Hi, we want our own gas ball valve for household lines. Installers will fit it at the meter and ahead of boilers. It goes between two pipes with G3/4 parallel male ends (ISO 228), so it needs that thread inside both ends, at least 10 mm of it, and flats for an adjustable spanner. Space is tight: 60 mm long at most, nothing more than 30 mm to either side of the pipe's centre line in any position, and no more than 50 mm above it. Keep it under 250 g, with a clear bore of at least 15 mm.

It carries gas at up to 5 bar, from either side, at -15 to 60 °C. The shell is class PN 40, so it gets tested at 60 bar. People lean on pipes, so it mustn't break under 200 N m of bending. It may sit untouched for years, and then someone has to shut it with their fingers: 3 N m at most, clockwise, a quarter turn. It should stay where it's left. With the handle against its shut stop it must be tight, and anyone in the room should see whether it's open. If somebody takes the handle off with the gas on, nothing may come out. The gas companies also want to lock it with a 1.5 mm sealing wire, and the part you turn has to be yellow, for gas.

We expect to sell 200,000 a year. The factory cost has to stay under 4 euros, packed, or the wholesalers won't look at it. How you build it and who makes what is up to you.

The designer's answer:

**What gas, fingers and pipes do to it**

1. **Load cases.** All places are measured from the ball's centre.
   - Hand: two fingers push about 22 mm from the stem's axis, so 3 N m is 3000 / (2 × 22.4) = 67 N each.
   - Gas on the shut ball: 0.5 MPa over a 19.7 mm circle is about 150 N.
   - Shell: 6 MPa in the test, and 200 N m of bending from the pipes.
   - Time: the seats stay squeezed for years, so they must keep some spring.

**Getting a large enough ball inside**

2. **A body and a screwed end cap.** The alternative is a one-piece body, loaded through a port and closed by a threaded ring. That ring must pass the G3/4 thread, which can be as narrow as 24.1 mm inside. The ring's own thread is then 24 mm at most, with a core near 22.9 mm, and the ball 22.8 mm. In the proportions of decision 3 its bore is 14.2 mm, under the 15 mm asked. A cap on an M32 × 1.25 thread lets a 28 mm ball in.

3. **A 28 mm ball with a 17.5 mm bore.** The pipe thread already needs flats 31 mm apart, so a 32.8 mm chamber hardly adds to the girth. The extra bore comes almost free. A still larger bore would eat into the surface that seals when shut.

4. **The ball floats.** A ball on fixed pivots needs a second bearing and sprung seats. Here the gas adds only 150 N to seats already pressed with an estimated 600 N each. The ball's slot runs across its bore, so it lies along the pipe when shut, and the ball can slide into the downstream seat. This works from either side.

**Tight before the handle stops**

5. **PTFE seats that spring.** Each seat stands on the outer part of its back, from 19.2 mm outward. Inside that, the back is dished by 0.3 mm, so the 0.5 mm lip can give. The ball squeezes each seat by 0.2 mm. Pocket depth and seat, each ±0.05 mm, can take half of that; whether the rest outlasts years of creep is to be tested.

6. **A 35° cone.** At the seat's bore the ball slopes at 39°. The flatter cone therefore touches next to the bore first, on a band about 1 mm wide. The ball's surface is whole from 41.3° off its bore's axis, and the lip lies 39° off the pipe's axis. The valve is thus tight from about 80° of the ball's turn.

**A stem that can't come out**

7. **The stem goes in from inside.** Its 12 mm collar lies under the 9 mm bore of the neck, an overlap of 1.5 mm a side, 1.1 mm of it on the flat shoulder. A stem put in from above would need a gland nut, which someone could undo. This one is 24 mm long, so it stands upright in the 29 mm chamber during assembly. A PTFE washer takes the upward thrust.

8. **Two O-rings in the neck.** The 1.5 mm cord has 1.25 mm of room, a squeeze of 17%. Neither depends on the handle.

**Turning it within 30 mm**

9. **A two-winged handle.** A one-sided lever kept within 30 mm takes the finger at about 25 mm, which means 120 N for 3 N m. Two wings spanning 52 mm nearly halve that and stay in the room. They lie along the pipe when open and across it when shut.

10. **Stops cast and forged in.** Two skirts under the handle meet two lugs on the neck after 90°. Hard pushes go into the body and spare the stem. This needs no stop plate or pin, which serves the 4 euros. The lugs also take the sealing wire, since a loop round the valve or pipe could go slack as the handle opens. They reach out past the skirts, to 16 mm, and each has a 2.5 mm eye: one locks the handle shut, the other open. From shut, the first 10° draw the handle's hole 1.5 mm further from its eye, so a snug loop holds it.

**The shell and its joint**

11. **Brass walls of about 2 mm.** The chamber wall is 1.9 mm: 6 × 14.5 / 1.9 = 46 MPa in the test. An extra 1.5 mm all round would add about 70 g and break the mass limit.

12. **The cap seats metal to metal.** Its flange stops on the body's rim, so machined depths set the squeeze. A gasket there would add its own give to that. Anaerobic adhesive seals and locks the thread.

13. **The seat pockets are 23 mm wide.** Their walls then back the outer part of the port floors, where a pipe end or gasket bears. The webs between are 3.7 mm thick. A hard pull on a 300 mm spanner, 100 N m, presses a pipe end home with about 100,000 / (0.2 × 26.4) = 19 kN. Spread over the whole floor, that puts about 280 N mm on each millimetre of the web's edge, so 6 × 280 / 3.7² = 123 MPa, against 140 MPa for the softest brass. A web of 2.6 mm would see 249 MPa and bend into its seat. Greased threads lower the factor from 0.2 to about 0.15 and raise the stress in the 3.7 mm webs to 164 MPa, so they must grow past 4 mm; the ports have 1 mm of thread to spare.

**How each piece is made at 200,000 a year**

- **Body:** CW617N brass, hot forged, blasted, nickel plated, then bored and threaded, so the threads stay bare and to size. Turned from bar centred on the pipe it would need 58 mm stock, about 1 kg each; at some 6 euros a kilo the bar alone passes the cost limit, before the chips are sold back. The forging takes about 0.37 kg. The dies part through the pipe and stem axes, with corners of the octagon on the parting, so that the flats release. The lugs have 3° of draft, and their eyes are drilled.
- **End cap:** the same brass, forged along its axis with a hollow from each side, plated and turned. Its flats have 1.5° of draft.
- **Ball:** CW617N, turned from hollow bar, slotted, polished, nickel and chrome plated. Its rims are rounded to 0.3 mm, so as not to cut the seats.
- **Seats and thrust washer:** turned from PTFE tube. Each seat's heel and cone are cut in one chucking, since their distance sets the squeeze.
- **Stem:** C360 free-cutting brass, turned, grooved and tapped, then milled for the tang and flats.
- **Handle:** A380 aluminium, die cast and powder coated yellow. Zinc would weigh 2.4 times as much. The socket and holes are cored to size, so nothing is machined; the socket is masked from the powder.
- **Bought:** two 6.5 × 1.5 mm NBR O-rings and an M4 × 10 serrated flange screw.

**Order of assembly**

1. Push a greased seat into the body.
2. Put the washer and greased O-rings on the stem. Pass it through the wide end and up the neck.
3. Turn the tang along the pipe, slide the ball onto it, and turn both to open.
4. Put the second seat in the cap, apply adhesive, and screw the cap home.
5. After curing, check the torque, 2.5 N m at most, and test with air.
6. Fit the handle, wings along the pipe, and its screw.

**Check against the brief**

- **Ports:** met. G3/4, 11 mm of thread behind the chamfer, for 10 mm asked.
- **Spanner:** met. Eight flats at each end, 31 mm apart, narrowing to 30.5 mm on the cap.
- **Room:** met. 57.2 mm long of 60 allowed, 26 mm of 30 to the side at the wing tips, 42 mm of 50 high.
- **Mass and bore:** bore met, 17.5 mm for 15 mm asked. The mass is about 240 g at nominal sizes, but forgings 0.2 mm oversize all round would use up the 10 g left, so their limits must be set to keep it under 250 g.
- **PN 40 shell:** met by calculation in the plain walls: at 60 bar 46 MPa in the chamber and 6 × 16.1 / 1.65 = 59 MPa in the rim round the cap, if gas gets that far, against 140 MPa for the softest brass. The neck's root is to be tested.
- **200 N m bending:** met for breaking. The weakest section has 1350 mm³, so 148 MPa. Soft brass yields at its skin, but the whole section gives way only at about 250 N m. Tightness afterwards is to be tested.
- **3 N m:** missed at the tight end of the tolerances. I estimate 1.8 N m at nominal sizes, but up to 4 N m at the worst. The torque check rejects every valve above 2.5 N m, which keeps 0.5 N m for later; whether that covers years untouched needs aged valves to show. Closer limits than ±0.05 mm on pockets and seats must bring the worst down. The check can't catch what happens later: a pipe end tightened past 100 N m, or less if greased, can still push a web into its seat and stiffen the valve, and then fingers may fail to shut off a leak. This stays open: the webs must be thickened, and the buyer asked to accept a tightening limit in the fitting instructions. On dry threads the webs hold up to 100 N m by the sum in decision 13, but the whole floor tilts a little, and what this adds to the torque is to be tested.
- **Staying where left:** to be tested. The slackest seats, once relaxed, may hold with only 0.2 N m.
- **Tight at the stop, both ways, at 5 bar:** to be tested. Play and twist take an estimated 1.8°, which leaves 7 to 8° in hand, and 3° with every tolerance against us.
- **-15 to 60 °C:** PTFE and NBR suit it; torque and tightness at both ends are to be tested.
- **Handle off:** met for the stem, which its collar holds. The O-rings stay in the neck, but their tightness is to be tested: the thinnest cord on a stem pushed aside keeps an estimated 9% of squeeze.
- **Clockwise quarter turn, visible state, yellow:** met at nominal sizes, with 90° between stops. A forged lug and a cast skirt both at their limits can move a stop by an estimated 2.4°.
- **Sealing wire:** met. It passes a 2.5 mm hole in the handle and a 2.5 mm eye in one of the lugs, and locks the handle shut or open.
- **Under 4 euros:** not costed. The forgings, the handle used as cast and the built-in stops serve it, but the body's brass alone is 0.37 × 6 = 2.2 euros before the chips are sold back. All pieces, assembly, testing and packing must be priced before release.

Weak spots still open:
- About 260 g of each body forging becomes chips, because dies that part along the pipe can't hollow it without side punches; the costing must show whether those pay.
- Taper pipe ends have little thread left to tighten, so the instructions must call for parallel ones.
- The handle may yield first beside the wire hole, which needs a test at 3 N m.

design.py (build123d, millimetres) builds the pieces and their assembly, and ends with product, the parts list, where each made piece names the folder of its shop programs. Its other words: bodies: what moves as one, the first standing still; joins: how the copies of a body hold; joints: a tree, each at 0 in the pose drawn; holds_by: the pair that keeps a setting, or hand, or load; stops: copies that meet at the end of a range; order: each copy with the way it comes from, and how far; show: about six seconds of the product at work; stands: false if it is held, hung or bolted down; mounted: what a wall, door or bench holds; part_of: the larger machine; yearly: how many are made in a year; spec: the ratings, loads, sizes and flows of such a product; turn: leaves its place by turning.

FILE: design.py
"""Gas ball valve, G3/4 female-female, with a butterfly handle. Drawn open.

The pipe runs along X and the stem along Z; places are measured from the ball's centre.
"""
from math import cos, radians, sqrt, tan

from build123d import *


# Ports: G3/4 to ISO 228
PIPE_D, PIPE_CORE_D, PIPE_PITCH = 26.441, 24.3, 1.814
PORT_L = 13.4  # a pipe end screws in down to the floor
RELIEF_D, RELIEF_W, RELIEF_CHAMFER = 26.7, 2, 0.8  # where the thread runs out
PIPE_THREAD_L = PORT_L - RELIEF_W
BORE_D = 17.5
MOUTH_CHAMFER = 0.4
FLATS_AF, FLATS, CORNER_R = 31, 8, 1
END_FACE_D, END_CHAMFER_ANGLE = 30.4, 32

# Body
BODY_END_X, FLATS_END_X, WAIST_X = -28.6, -14.2, -11.5
CHAMBER_X, STEP_X, BAND_X, JOINT_X = -9.1, 4, 5.4, 16.4
WAIST_ROOT_D, CHAMBER_D, BAND_D = 28.8, 32.8, 35.5
WAIST_R, SHOULDER_R, STEP_R = 1.8, 2.5, 2
NECK_D, NECK_TOP, NECK_BLEND = 15.8, 25.2, 2
LUG_W, LUG_H, LUG_Z = 4.2, 5.4, 22
LUG_R, LUG_EDGE_R, LUG_BLEND = 1, 0.4, 0.5
LUG_ROOT, LUG_TIP = 7, 16
EYE_Y, EYE_D = 13.2, 2.5  # for a sealing wire, clear of the handle's skirts
FORGE_DRAFT = 3
ROOM_D, ROOM_CONE_X = 29, -7  # its cone leads the seat into its pocket
JOINT_D, JOINT_CORE_D, JOINT_PITCH = 32, 30.7, 1.25  # M32x1.25
JOINT_THREAD_X, JOINT_CORE_X = 7.7, 5.8
RUNOUT_D, RUNOUT_X, RIM_CHAMFER = 32.2, 14.4, 0.2  # clears the run-out of the cap's thread
RECESS_D, RECESS_TOP = 12.4, 16.3  # shoulder for the stem's collar
RING_LEAD, LEAD_ANGLE = 0.4, 60

# End cap
CAP_END_X, FLANGE_X, FLANGE_D, FLANGE_R, FLANGE_DRAFT = 28.6, 18.9, 35.4, 1.2, 6
FLATS_DRAFT = 1.5
CAP_TURN = 7  # where its thread comes tight
SPIGOT_X, SPIGOT_CHAMFER = 8, 0.9

# Ball and seats
BALL_D, BALL_RIM_R = 28, 0.3
SLOT_W, SLOT_Z = 4, 11
POCKET_D, POCKET_MOUTH_X, POCKET_X = 23, 9, 11.5  # the pocket's wall backs the port's floor, where a pipe end bears
SEAT_D, SEAT_BORE, SEAT_T, SEAT_CHAMFER = 22.9, 17.6, 2.2, 0.3
SEAT_ANGLE = 35  # flatter than the ball, so that the lip seals and the valve is tight well before its stop
HEEL_D, SEAT_DISH = 19.2, 0.3  # the seat stands on its heel, and its lip springs back into the dish
SEAT_SQUEEZE = 0.2  # of each seat along the pipe, with the cap home; pocket depths and seats hold +-0.05
LIP_Z = POCKET_X + SEAT_SQUEEZE - sqrt(BALL_D**2 - SEAT_BORE**2) / 2  # the seat's lip, from its heel

# Stem and its seals
NECK_BORE, STEM_PLAY = 9, 0.06
STEM_D = NECK_BORE - STEM_PLAY
TANG_W, TANG_Z, COLLAR_D, COLLAR_Z, STEM_TOP, STEM_CHAMFER = 3.9, 11.2, 12, 14.3, 35.2, 0.4
DRIVE_AF, DRIVE_L = 6.4, 6.4
WASHER_BORE, WASHER_T = 9.1, 0.5
COLLAR_TOP = RECESS_TOP - WASHER_T
RING_BORE, RING_CORD, GROOVE_W, RING_ZS = 6.5, 1.5, 2, (19.2, 22.6)
TAP_DRILL_D, TAP_DRILL_L, TAP_L = 3.3, 11.5, 10

# Handle
TRAVEL = 90
HANDLE_Z, SKIRT_H, SKIRT_R = 26.2, 4.1, 0.3
HUB_D, HUB_SHOULDER_Z, HUB_R = 21.8, 33.2, 1.5
DOME_D, DOME_Z, DOME_R, CROWN_D, HUB_TOP = 18.4, 34, 8, 9.6, 37.7
SPAN, WING_TOP, WING_KNEE_X, WING_SLOPE, WING_TIP_DRAFT = 52, 42, 15.9, 45, 2
WING_R, WING_EDGE_R, WING_BLEND = 2, 0.9, 1.2
WING_T = 4
EAR_X, EAR_D, EAR_T, EAR_EDGE_R, EAR_BLEND = -13.3, 9, 2.1, 0.5, 1
EAR_Y, EAR_HOLE_Y, EAR_HOLE = -3.5, -4.4, 2.5  # for a sealing wire
CAST_DRAFT, CORE_DRAFT = 1.5, 3
HOLLOW_D = 17.2
HOLLOW_TOP, HOLLOW_R, BOSS_D = 32.6, 0.8, 12.6
SOCKET_D, SOCKET_AF, SOCKET_L, SOCKET_DRAFT = 9.1, 6.5, 6, 1  # cast to size, taken at its floor
SOCKET_CHAMFER, SCREW_HOLE = 0.4, 4.5

# Serrated flange screw, M4
SCREW_D, SCREW_PITCH = 4, 0.7
SCREW_L = 10
HEAD_AF, HEAD_TOP_D, HEAD_H, HEAD_TURN = 7, 6.6, 3.6, 18
SCREW_FLANGE_D, SCREW_FLANGE_H, SCREW_RIM_H = 9, 1.3, 0.8
TEETH, TEETH_D, TOOTH_L, TOOTH_W, TOOTH_H = 20, 8.5, 1.2, 0.9, 0.2

AXIS_Z = BAND_D / 2
CORNERS_D = FLATS_AF / cos(radians(180 / FLATS))


def lean(length, angle):
    """How far a face that slants by angle moves over length."""
    return length * tan(radians(angle))


def octagon(across_flats):
    with BuildSketch() as outline:
        RegularPolygon(across_flats / 2, FLATS, major_radius=False)
        fillet(outline.vertices(), CORNER_R)
    return outline.sketch


def port(end_x):
    """The room from a pipe end to the seat pocket: mouth, G3/4 thread, relief and throat."""
    way, end = (1 if end_x > 0 else -1), abs(end_x)
    floor = end - PORT_L
    outline = [
        (0, 0), (0, POCKET_D / 2), (POCKET_X, POCKET_D / 2), (POCKET_X, BORE_D / 2),
        (floor, BORE_D / 2), (floor, RELIEF_D / 2 - RELIEF_CHAMFER), (floor + RELIEF_CHAMFER, RELIEF_D / 2),
        (floor + RELIEF_W, RELIEF_D / 2), (floor + RELIEF_W, PIPE_D / 2),
        (end - MOUTH_CHAMFER, PIPE_D / 2), (end, PIPE_D / 2 + MOUTH_CHAMFER), (end, 0),
    ]
    with BuildPart() as room:
        with BuildSketch():
            Polygon(*[(way * x, r) for x, r in outline], align=None)
        revolve(axis=Axis.X)
    return room.part


def body_outside():
    """The body's forged shape, between its machined faces."""
    over = CORNERS_D / 2 + 0.1
    with BuildPart() as body:
        # Spanner end, waist, ball chamber and band
        with BuildSketch(Plane.XZ) as outline:
            Polygon(
                (BODY_END_X, 0), (BODY_END_X, -END_FACE_D / 2),
                (BODY_END_X + lean(over - END_FACE_D / 2, END_CHAMFER_ANGLE), -over), (FLATS_END_X, -over),
                (WAIST_X, -WAIST_ROOT_D / 2), (CHAMBER_X, -CHAMBER_D / 2), (STEP_X, -CHAMBER_D / 2),
                (BAND_X, -BAND_D / 2), (JOINT_X, -BAND_D / 2), (JOINT_X, 0), align=None)
            for x, radius in ((FLATS_END_X, WAIST_R), (WAIST_X, WAIST_R), (CHAMBER_X, SHOULDER_R), (STEP_X, STEP_R), (BAND_X, STEP_R)):
                fillet(outline.vertices().filter_by_position(Axis.X, x - 0.01, x + 0.01), radius)
        revolve(axis=Axis.X)
        # Neck, blended into the chamber
        Cylinder(NECK_D / 2, NECK_TOP, align=(Align.CENTER, Align.CENTER, Align.MIN))
        fillet(body.edges(Select.NEW), NECK_BLEND)
        # Spanner flats
        with BuildSketch(Plane.YZ.offset(BODY_END_X)):
            Circle(BAND_D)
            add(octagon(FLATS_AF), mode=Mode.SUBTRACT)
        extrude(amount=WAIST_X - BODY_END_X, mode=Mode.SUBTRACT)
        # Stop lugs
        with BuildSketch(Plane.XZ.offset(LUG_ROOT), Plane.XZ.rotated((0, 0, 180)).offset(LUG_ROOT)):
            with Locations((0, LUG_Z)):
                RectangleRounded(LUG_W, LUG_H, LUG_R)
        extrude(amount=LUG_TIP - LUG_ROOT, taper=FORGE_DRAFT)
        fillet(body.edges(Select.NEW), LUG_BLEND)
        fillet(body.faces().filter_by(Plane.XZ).edges(), LUG_EDGE_R)
    return body.part


def make_body():
    with BuildPart() as body:
        add(body_outside())
        add(port(BODY_END_X), mode=Mode.SUBTRACT)
        # Ball chamber and the thread for the cap
        with BuildSketch():
            Polygon(
                (-POCKET_MOUTH_X, 0), (-POCKET_MOUTH_X, POCKET_D / 2), (ROOM_CONE_X, ROOM_D / 2),
                (JOINT_CORE_X, ROOM_D / 2), (JOINT_CORE_X, JOINT_CORE_D / 2), (JOINT_THREAD_X, JOINT_CORE_D / 2),
                (JOINT_THREAD_X, JOINT_D / 2), (RUNOUT_X, JOINT_D / 2), (RUNOUT_X, RUNOUT_D / 2),
                (JOINT_X - RIM_CHAMFER, RUNOUT_D / 2), (JOINT_X, RUNOUT_D / 2 + RIM_CHAMFER), (JOINT_X, 0), align=None)
        revolve(axis=Axis.X, mode=Mode.SUBTRACT)
        # Eyes for the sealing wire, across the lugs
        with BuildSketch(Plane.YZ):
            with Locations((EYE_Y, LUG_Z), (-EYE_Y, LUG_Z)):
                Circle(EYE_D / 2)
        extrude(amount=LUG_W, both=True, mode=Mode.SUBTRACT)
        # Stem bore, with the collar's recess and a lead-in for the O-rings
        with BuildSketch(Plane.XZ):
            Polygon(
                (0, 0), (RECESS_D / 2, 0), (RECESS_D / 2, RECESS_TOP), (NECK_BORE / 2 + RING_LEAD, RECESS_TOP),
                (NECK_BORE / 2, RECESS_TOP + lean(RING_LEAD, LEAD_ANGLE)), (NECK_BORE / 2, NECK_TOP), (0, NECK_TOP), align=None)
        revolve(axis=Axis.Z, mode=Mode.SUBTRACT)
    return body.part


def cap_outside(start_x, end_x):
    """The cap's forged flange and spanner flats."""
    with BuildPart() as cap:
        with BuildSketch(Plane.YZ.offset(start_x)):
            Circle(FLANGE_D / 2 + lean(JOINT_X - start_x, FLANGE_DRAFT))
        extrude(amount=FLANGE_X - start_x, taper=FLANGE_DRAFT)
        fillet(cap.edges().sort_by(Axis.X)[-1], FLANGE_R)
        with BuildSketch(Plane.YZ.offset(JOINT_X)):
            add(octagon(FLATS_AF + 2 * lean(FLANGE_X - JOINT_X, FLATS_DRAFT)))
        extrude(amount=end_x - JOINT_X, taper=FLATS_DRAFT)
    return cap.part


def make_end_cap():
    with BuildPart() as cap:
        add(cap_outside(JOINT_X, CAP_END_X))
        # Chamfer over the corners
        with BuildSketch():
            Polygon((CAP_END_X, END_FACE_D / 2), (CAP_END_X, BAND_D / 2),
                    (CAP_END_X - lean((BAND_D - END_FACE_D) / 2, END_CHAMFER_ANGLE), BAND_D / 2), align=None)
        revolve(axis=Axis.X, mode=Mode.SUBTRACT)
        # Spigot, whose thread runs out without a groove, and a lead-in for the seat
        with BuildSketch():
            Polygon(
                (POCKET_MOUTH_X, 0), (POCKET_MOUTH_X, POCKET_D / 2), (SPIGOT_X, POCKET_D / 2 + POCKET_MOUTH_X - SPIGOT_X),
                (SPIGOT_X, JOINT_D / 2 - SPIGOT_CHAMFER), (SPIGOT_X + SPIGOT_CHAMFER, JOINT_D / 2),
                (JOINT_X, JOINT_D / 2), (JOINT_X, 0), align=None)
        revolve(axis=Axis.X)
        add(port(CAP_END_X), mode=Mode.SUBTRACT)
    return cap.part


def make_ball():
    with BuildPart() as ball:
        with BuildSketch() as outline:
            Circle(BALL_D / 2)
            with Locations((0, BORE_D / 2)):
                Rectangle(BALL_D, BALL_D, align=(Align.CENTER, Align.MIN), mode=Mode.INTERSECT)
            fillet(outline.vertices(), BALL_RIM_R)  # rounded rims wipe the seats without cutting them
        revolve(axis=Axis.X)
        # The slot crosses the bore, so that the shut ball floats into the downstream seat
        with BuildSketch(Plane.XY.offset(SLOT_Z)):
            Rectangle(SLOT_W, BALL_D)
        extrude(amount=BALL_D / 2, mode=Mode.SUBTRACT)
    return ball.part


def make_seat():
    """A dished ring that springs: the ball bears on a band of its cone, next to the bore. At its free size, with its heel on z = 0."""
    with BuildPart() as seat:
        with BuildSketch(Plane.XZ):
            Polygon(
                (SEAT_BORE / 2, SEAT_DISH), (HEEL_D / 2, 0), (SEAT_D / 2 - SEAT_CHAMFER, 0), (SEAT_D / 2, SEAT_CHAMFER),
                (SEAT_D / 2, SEAT_T), (SEAT_BORE / 2 + lean(SEAT_T - LIP_Z, 90 - SEAT_ANGLE), SEAT_T), (SEAT_BORE / 2, LIP_Z), align=None)
        revolve(axis=Axis.Z)
    return seat.part


def make_stem():
    with BuildPart() as stem:
        with BuildSketch(Plane.XY.offset(TANG_Z)):
            Circle(COLLAR_D / 2)
        extrude(amount=COLLAR_TOP - TANG_Z)
        with BuildSketch(Plane.XY.offset(COLLAR_TOP)):
            Circle(STEM_D / 2)
        extrude(amount=STEM_TOP - COLLAR_TOP)
        chamfer(stem.edges().sort_by(Axis.Z)[-1], STEM_CHAMFER)
        # O-ring grooves
        with BuildSketch(*[Plane.XY.offset(z) for z in RING_ZS]):
            Circle(COLLAR_D / 2)
            Circle(RING_BORE / 2, mode=Mode.SUBTRACT)
        extrude(amount=GROOVE_W / 2, both=True, mode=Mode.SUBTRACT)
        # Tang for the ball, flats for the handle
        for width, z, length in ((TANG_W, TANG_Z, COLLAR_Z - TANG_Z), (DRIVE_AF, STEM_TOP - DRIVE_L, DRIVE_L)):
            with BuildSketch(Plane.XY.offset(z)):
                Circle(COLLAR_D)
                Rectangle(width, COLLAR_D + 1, mode=Mode.SUBTRACT)
            extrude(amount=length, mode=Mode.SUBTRACT)
        # M4 hole
        with Locations((0, 0, STEM_TOP)):
            Hole(TAP_DRILL_D / 2, TAP_DRILL_L)
            Hole(SCREW_D / 2, TAP_L)
    return stem.part


def make_thrust_washer():
    with BuildPart() as washer:
        with BuildSketch():
            Circle(COLLAR_D / 2)
            Circle(WASHER_BORE / 2, mode=Mode.SUBTRACT)
        extrude(amount=WASHER_T)
    return washer.part


def make_o_ring():
    with BuildPart() as ring:
        Torus((RING_BORE + RING_CORD) / 2, RING_CORD / 2)
    return ring.part


def wing():
    """The right wing, thinning toward its top, with a rounded rim."""
    high = WING_TOP - HANDLE_Z
    root_x = BOSS_D / 2
    with BuildPart() as plate:
        with BuildSketch(Plane.XZ) as outline:
            Polygon((root_x, HANDLE_Z), (SPAN / 2, HANDLE_Z), (SPAN / 2 - lean(high, WING_TIP_DRAFT), WING_TOP),
                    (WING_KNEE_X, WING_TOP), (root_x, WING_TOP - lean(WING_KNEE_X - root_x, WING_SLOPE)), align=None)
            fillet(outline.vertices().group_by(Axis.Y)[-1], WING_R)
        extrude(amount=WING_T, both=True)
        with BuildSketch(Plane.YZ):
            with Locations((0, HANDLE_Z)):
                Trapezoid(WING_T, high + 1, 90 - CAST_DRAFT, align=(Align.CENTER, Align.MIN))
        extrude(amount=SPAN, mode=Mode.INTERSECT)
        sides = plate.faces().sort_by(SortBy.AREA)[-2:]
        fillet([e for e in sides.edges() if e.center().Z > HANDLE_Z + 1 and e.center().X > root_x + 1], WING_EDGE_R)
    return plate.part


def ear():
    """The ledge for a sealing wire, between the hub and the left wing."""
    with BuildPart() as ledge:
        with BuildSketch(Plane.XY.offset(HANDLE_Z)):
            with Locations((EAR_X, EAR_Y)):
                Circle(EAR_D / 2)
        extrude(amount=EAR_T, taper=CORE_DRAFT)
        fillet(ledge.edges().group_by(Axis.Z)[-1], EAR_EDGE_R)
    return ledge.part


def handle_outside():
    """Hub, wings and ear, solid, above the parting."""
    with BuildPart() as handle:
        with BuildSketch(Plane.YZ) as outline:
            with BuildLine():
                Polyline((CROWN_D / 2, HUB_TOP), (0, HUB_TOP), (0, HANDLE_Z), (HUB_D / 2, HANDLE_Z),
                         (HUB_D / 2 - lean(HUB_SHOULDER_Z - HANDLE_Z, CAST_DRAFT), HUB_SHOULDER_Z), (DOME_D / 2, DOME_Z))
                RadiusArc((CROWN_D / 2, HUB_TOP), (DOME_D / 2, DOME_Z), DOME_R)
            make_face()
            fillet([v for v in outline.vertices() if v.X > 1 and v.Y > HANDLE_Z + 1], HUB_R)
        revolve(axis=Axis.Z)
        with PolarLocations(0, 2):
            add(wing())
        fillet([e for e in handle.edges(Select.NEW) if e.center().Z > HANDLE_Z + 1], WING_BLEND)
        add(ear())
        fillet([e for e in handle.edges(Select.NEW) if e.center().Z > HANDLE_Z + 0.1], EAR_BLEND)
    return handle.part


def handle_hollow():
    """What the core forms: room for the neck, socket for the stem, holes for the screw and the sealing wire."""
    with BuildPart() as hollow:
        boss_z = STEM_TOP - SOCKET_L
        with BuildSketch(Plane.XZ) as outline:
            Polygon((0, HANDLE_Z), (HOLLOW_D / 2, HANDLE_Z), (HOLLOW_D / 2 - lean(HOLLOW_TOP - HANDLE_Z, CORE_DRAFT), HOLLOW_TOP),
                    (BOSS_D / 2 + lean(HOLLOW_TOP - boss_z, CORE_DRAFT), HOLLOW_TOP), (BOSS_D / 2, boss_z), (0, boss_z), align=None)
            fillet(outline.vertices().group_by(Axis.Y)[-1], HOLLOW_R)
        revolve(axis=Axis.Z)
        with BuildSketch(Plane.XY.offset(boss_z)):
            flare = lean(SOCKET_L, SOCKET_DRAFT)
            Circle(SOCKET_D / 2 + flare)
            Rectangle(SOCKET_AF + 2 * flare, HUB_D, mode=Mode.INTERSECT)
        extrude(amount=SOCKET_L, taper=SOCKET_DRAFT)
        chamfer(hollow.edges(Select.LAST).group_by(Axis.Z)[0], SOCKET_CHAMFER)
        for foot, hole, length in (((0, 0, STEM_TOP), SCREW_HOLE, HUB_TOP - STEM_TOP), ((EAR_X, EAR_HOLE_Y, HANDLE_Z), EAR_HOLE, EAR_T)):
            with BuildSketch(Plane(foot)):
                Circle(hole / 2 + lean(length, CORE_DRAFT))
            extrude(amount=length, taper=CORE_DRAFT)
    return hollow.part


def skirts():
    """Two opposite quarters of the hub's wall, less half a lug at each end: their ends lie flat on the lugs as stops."""
    with BuildPart() as skirt:
        foot = HANDLE_Z - SKIRT_H
        with BuildSketch(Plane.XZ) as outline:
            Polygon((HOLLOW_D / 2, HANDLE_Z), (HOLLOW_D / 2 + lean(SKIRT_H, CORE_DRAFT), foot),
                    (HUB_D / 2 - lean(SKIRT_H, CAST_DRAFT), foot), (HUB_D / 2, HANDLE_Z), align=None)
        revolve(axis=Axis.Z, revolution_arc=90)
        with BuildSketch(Plane.XY.offset(HANDLE_Z)):
            inner, outer = (LUG_W / 2 - lean(y - LUG_ROOT, FORGE_DRAFT) for y in (LUG_W / 2, HUB_D))
            Polygon((inner, inner), (HUB_D, outer), (HUB_D, HUB_D), (outer, HUB_D), align=None)
        extrude(amount=-SKIRT_H, taper=CAST_DRAFT, mode=Mode.INTERSECT)
        fillet(skirt.edges().group_by(Axis.Z)[0], SKIRT_R)
        add(skirt.part, rotation=(0, 0, 180))
    return skirt.part


def make_handle():
    with BuildPart() as handle:
        add(handle_outside())
        add(handle_hollow(), mode=Mode.SUBTRACT)
        add(skirts())
    return handle.part


def make_screw():
    """The tips of its teeth lie on z = 0."""
    with BuildPart() as screw:
        corner = HEAD_AF / 2 / cos(radians(30))
        with BuildSketch(Plane.XY.offset(TOOTH_H)):
            RegularPolygon(corner, 6)
        extrude(amount=HEAD_H - TOOTH_H)
        with BuildSketch(Plane.XZ):
            Polygon((HEAD_TOP_D / 2, HEAD_H), (HEAD_TOP_D / 2 + 1, HEAD_H), (HEAD_TOP_D / 2 + 1, HEAD_H - 1), align=None)
        revolve(axis=Axis.Z, mode=Mode.SUBTRACT)
        # Flange, teeth and shank
        with BuildSketch(Plane.XZ) as outline:
            Polygon((0, TOOTH_H), (SCREW_FLANGE_D / 2, TOOTH_H), (SCREW_FLANGE_D / 2, SCREW_RIM_H),
                    (HEAD_TOP_D / 2, SCREW_FLANGE_H), (0, SCREW_FLANGE_H), align=None)
            fillet(outline.vertices().group_by(Axis.X)[-1], TOOTH_H)
        revolve(axis=Axis.Z)
        with BuildSketch(*[Plane.YZ.rotated((0, 0, 360 * k / TEETH)).offset(TEETH_D / 2) for k in range(TEETH)]):
            Polygon((0, 0), (TOOTH_W / 2, TOOTH_H), (-TOOTH_W / 2, TOOTH_H), align=None)
        extrude(amount=-TOOTH_L)
        with BuildSketch(Plane.XY.offset(TOOTH_H)):
            Circle(SCREW_D / 2)
        extrude(amount=-SCREW_L - TOOTH_H)
    return screw.part

if __name__ == "__main__":
    centre = Location((0, 0, AXIS_Z))
    seat, ring = make_seat(), make_o_ring()
    assembly = Compound(children=[
        centre * make_body(),  # Body-1
        centre * Rot(CAP_TURN, 0, 0) * make_end_cap(),  # End cap-1
        centre * make_ball(),  # Ball-1
        centre * Location((-POCKET_X, 0, 0), (0, 90, 0)) * seat,  # Seat-1
        centre * Location((POCKET_X, 0, 0), (0, -90, 0)) * seat,  # Seat-2
        centre * make_stem(),  # Stem-1
        centre * Pos(0, 0, COLLAR_TOP) * make_thrust_washer(),  # Thrust washer-1
        *[centre * Pos(0, 0, z) * ring for z in RING_ZS],  # O-ring
        centre * make_handle(),  # Handle-1
        centre * Location((0, 0, HUB_TOP), (0, 0, HEAD_TURN)) * make_screw(),  # Screw-1
    ])

product = {
    "name": "Gas ball valve G3/4 with butterfly handle",
    "yearly": 200000,

    "pieces": {
        "Body": {"folder": "body", "material": "brass CW617N", "finish": "nickel", "inside": "brass", "threads": [
            {"male": False, "d": JOINT_D, "pitch": JOINT_PITCH, "from": [RUNOUT_X, 0, 0], "to": [JOINT_THREAD_X, 0, 0]},
            {"male": False, "d": PIPE_D, "pitch": PIPE_PITCH, "from": [BODY_END_X, 0, 0], "to": [BODY_END_X + PIPE_THREAD_L, 0, 0]}]},
        "End cap": {"folder": "end_cap", "material": "brass CW617N", "finish": "nickel", "inside": "brass", "threads": [
            {"male": True, "d": JOINT_D, "pitch": JOINT_PITCH, "from": [SPIGOT_X, 0, 0], "to": [RUNOUT_X, 0, 0]},
            {"male": False, "d": PIPE_D, "pitch": PIPE_PITCH, "from": [CAP_END_X, 0, 0], "to": [CAP_END_X - PIPE_THREAD_L, 0, 0]}]},
        "Ball": {"folder": "ball", "material": "brass CW617N", "finish": "chrome"},
        "Seat": {"folder": "seat", "material": "PTFE", "finish": "white plastic"},
        "Stem": {"folder": "stem", "material": "brass C360", "finish": "brass"},
        "Thrust washer": {"folder": "thrust_washer", "material": "PTFE", "finish": "white plastic"},
        "Handle": {"folder": "handle", "material": "aluminium A380", "finish": "#fadc32 paint"},
        "O-ring": {"bought": f"ORING {RING_BORE}x{RING_CORD}", "material": "rubber NBR"},
        "Screw": {"bought": f"serrated hexagon flange screw M{SCREW_D}x{SCREW_L}", "material": "steel", "finish": "nickel", "grams": 2,
                  "threads": [{"male": True, "d": SCREW_D, "pitch": SCREW_PITCH, "from": [0, 0, 0], "to": [0, 0, -SCREW_L]}]},
    },
    # The washer lies loose on the collar, and the ball floats along its slot as it turns with the stem
    "bodies": {
        "housing": ["Body-1", "End cap-1", "Seat-1", "Seat-2", "Thrust washer-1"],
        "spindle": ["Stem-1", "Ball-1", "O-ring-1", "O-ring-2", "Handle-1", "Screw-1"],
    },
    "joins": [["End cap-1", "Body-1", "glue"]],  # anaerobic sealant in the thread
    "joints": [{"name": "valve", "type": "hinge", "on": "housing", "moves": "spindle", "at": [0, 0, AXIS_Z], "axis": [0, 0, -1],
                "range": [0, TRAVEL], "holds_by": ["Seat-1", "Ball-1"]}],  # both seats are squeezed alike and hold the ball
    "stops": [{"joint": "valve", "at": angle, "between": ["Handle-1", "Body-1"]} for angle in (0, TRAVEL)],
    "order": [
        {"put": ["Body-1"]},
        {"put": ["Seat-1"], "from": [1, 0, 0], "travel": 35},  # seats and O-rings go in greased
        {"group": "stem", "steps": [
            {"put": ["Stem-1"]},
            {"put": ["Thrust washer-1"], "from": [0, 0, 1], "travel": 25},
            {"put": ["O-ring-1"], "from": [0, 0, 1], "travel": 25},
            {"put": ["O-ring-2"], "from": [0, 0, 1], "travel": 25}]},
        {"put": ["@stem"], "path": [[0, 0, -(TANG_Z + STEM_TOP) / 2], [35, 0, 0]]},
        # The ball slides onto the tang shut, and the stem turns open with it
        {"put": ["Ball-1"], "turn": {"at": [0, 0, AXIS_Z], "axis": [0, 0, -1], "angle": TRAVEL}, "from": [1, 0, 0], "travel": 35},
        {"group": "cap", "steps": [{"put": ["End cap-1"]}, {"put": ["Seat-2"], "from": [-1, 0, 0], "travel": 10}]},
        {"put": ["@cap"], "from": [1, 0, 0], "travel": 20},  # screwed in until its flange seats
        {"put": ["Handle-1"], "from": [0, 0, 1], "travel": 20},
        {"put": ["Screw-1"], "from": [0, 0, 1], "travel": 20},  # screwed in
    ],
    "show": [{"move": {"valve": TRAVEL}, "seconds": 2}, {"move": {"valve": TRAVEL}, "seconds": 1},
             {"move": {"valve": 0}, "seconds": 2}, {"move": {"valve": 0}, "seconds": 1}],
    "stands": False,
    "mounted": ["Body-1", "End cap-1"],
    "part_of": "gas pipe",
    "spec": {
        "size": [CAP_END_X - BODY_END_X, BAND_D, AXIS_Z + WING_TOP],
        "grams": 240,
        "mates": [["Body-1", "G3/4"], ["End cap-1", "G3/4"]],
        # Shell class PN 40, gas to 5 bar, operating torque 3 N m at most
        "loads": [{"in": "Body-1", "bar": 40}, {"in": "End cap-1", "bar": 40}, {"joint": "valve", "newton_metres": 3}],
        "flows": [{"of": "gas", "bar": 5, "in": [BODY_END_X + 2, 0, AXIS_Z], "out": [CAP_END_X - 2, 0, AXIS_Z],
                   "open": {"valve": 0}, "shut": {"valve": TRAVEL}, "bore": 17}],
    },
}
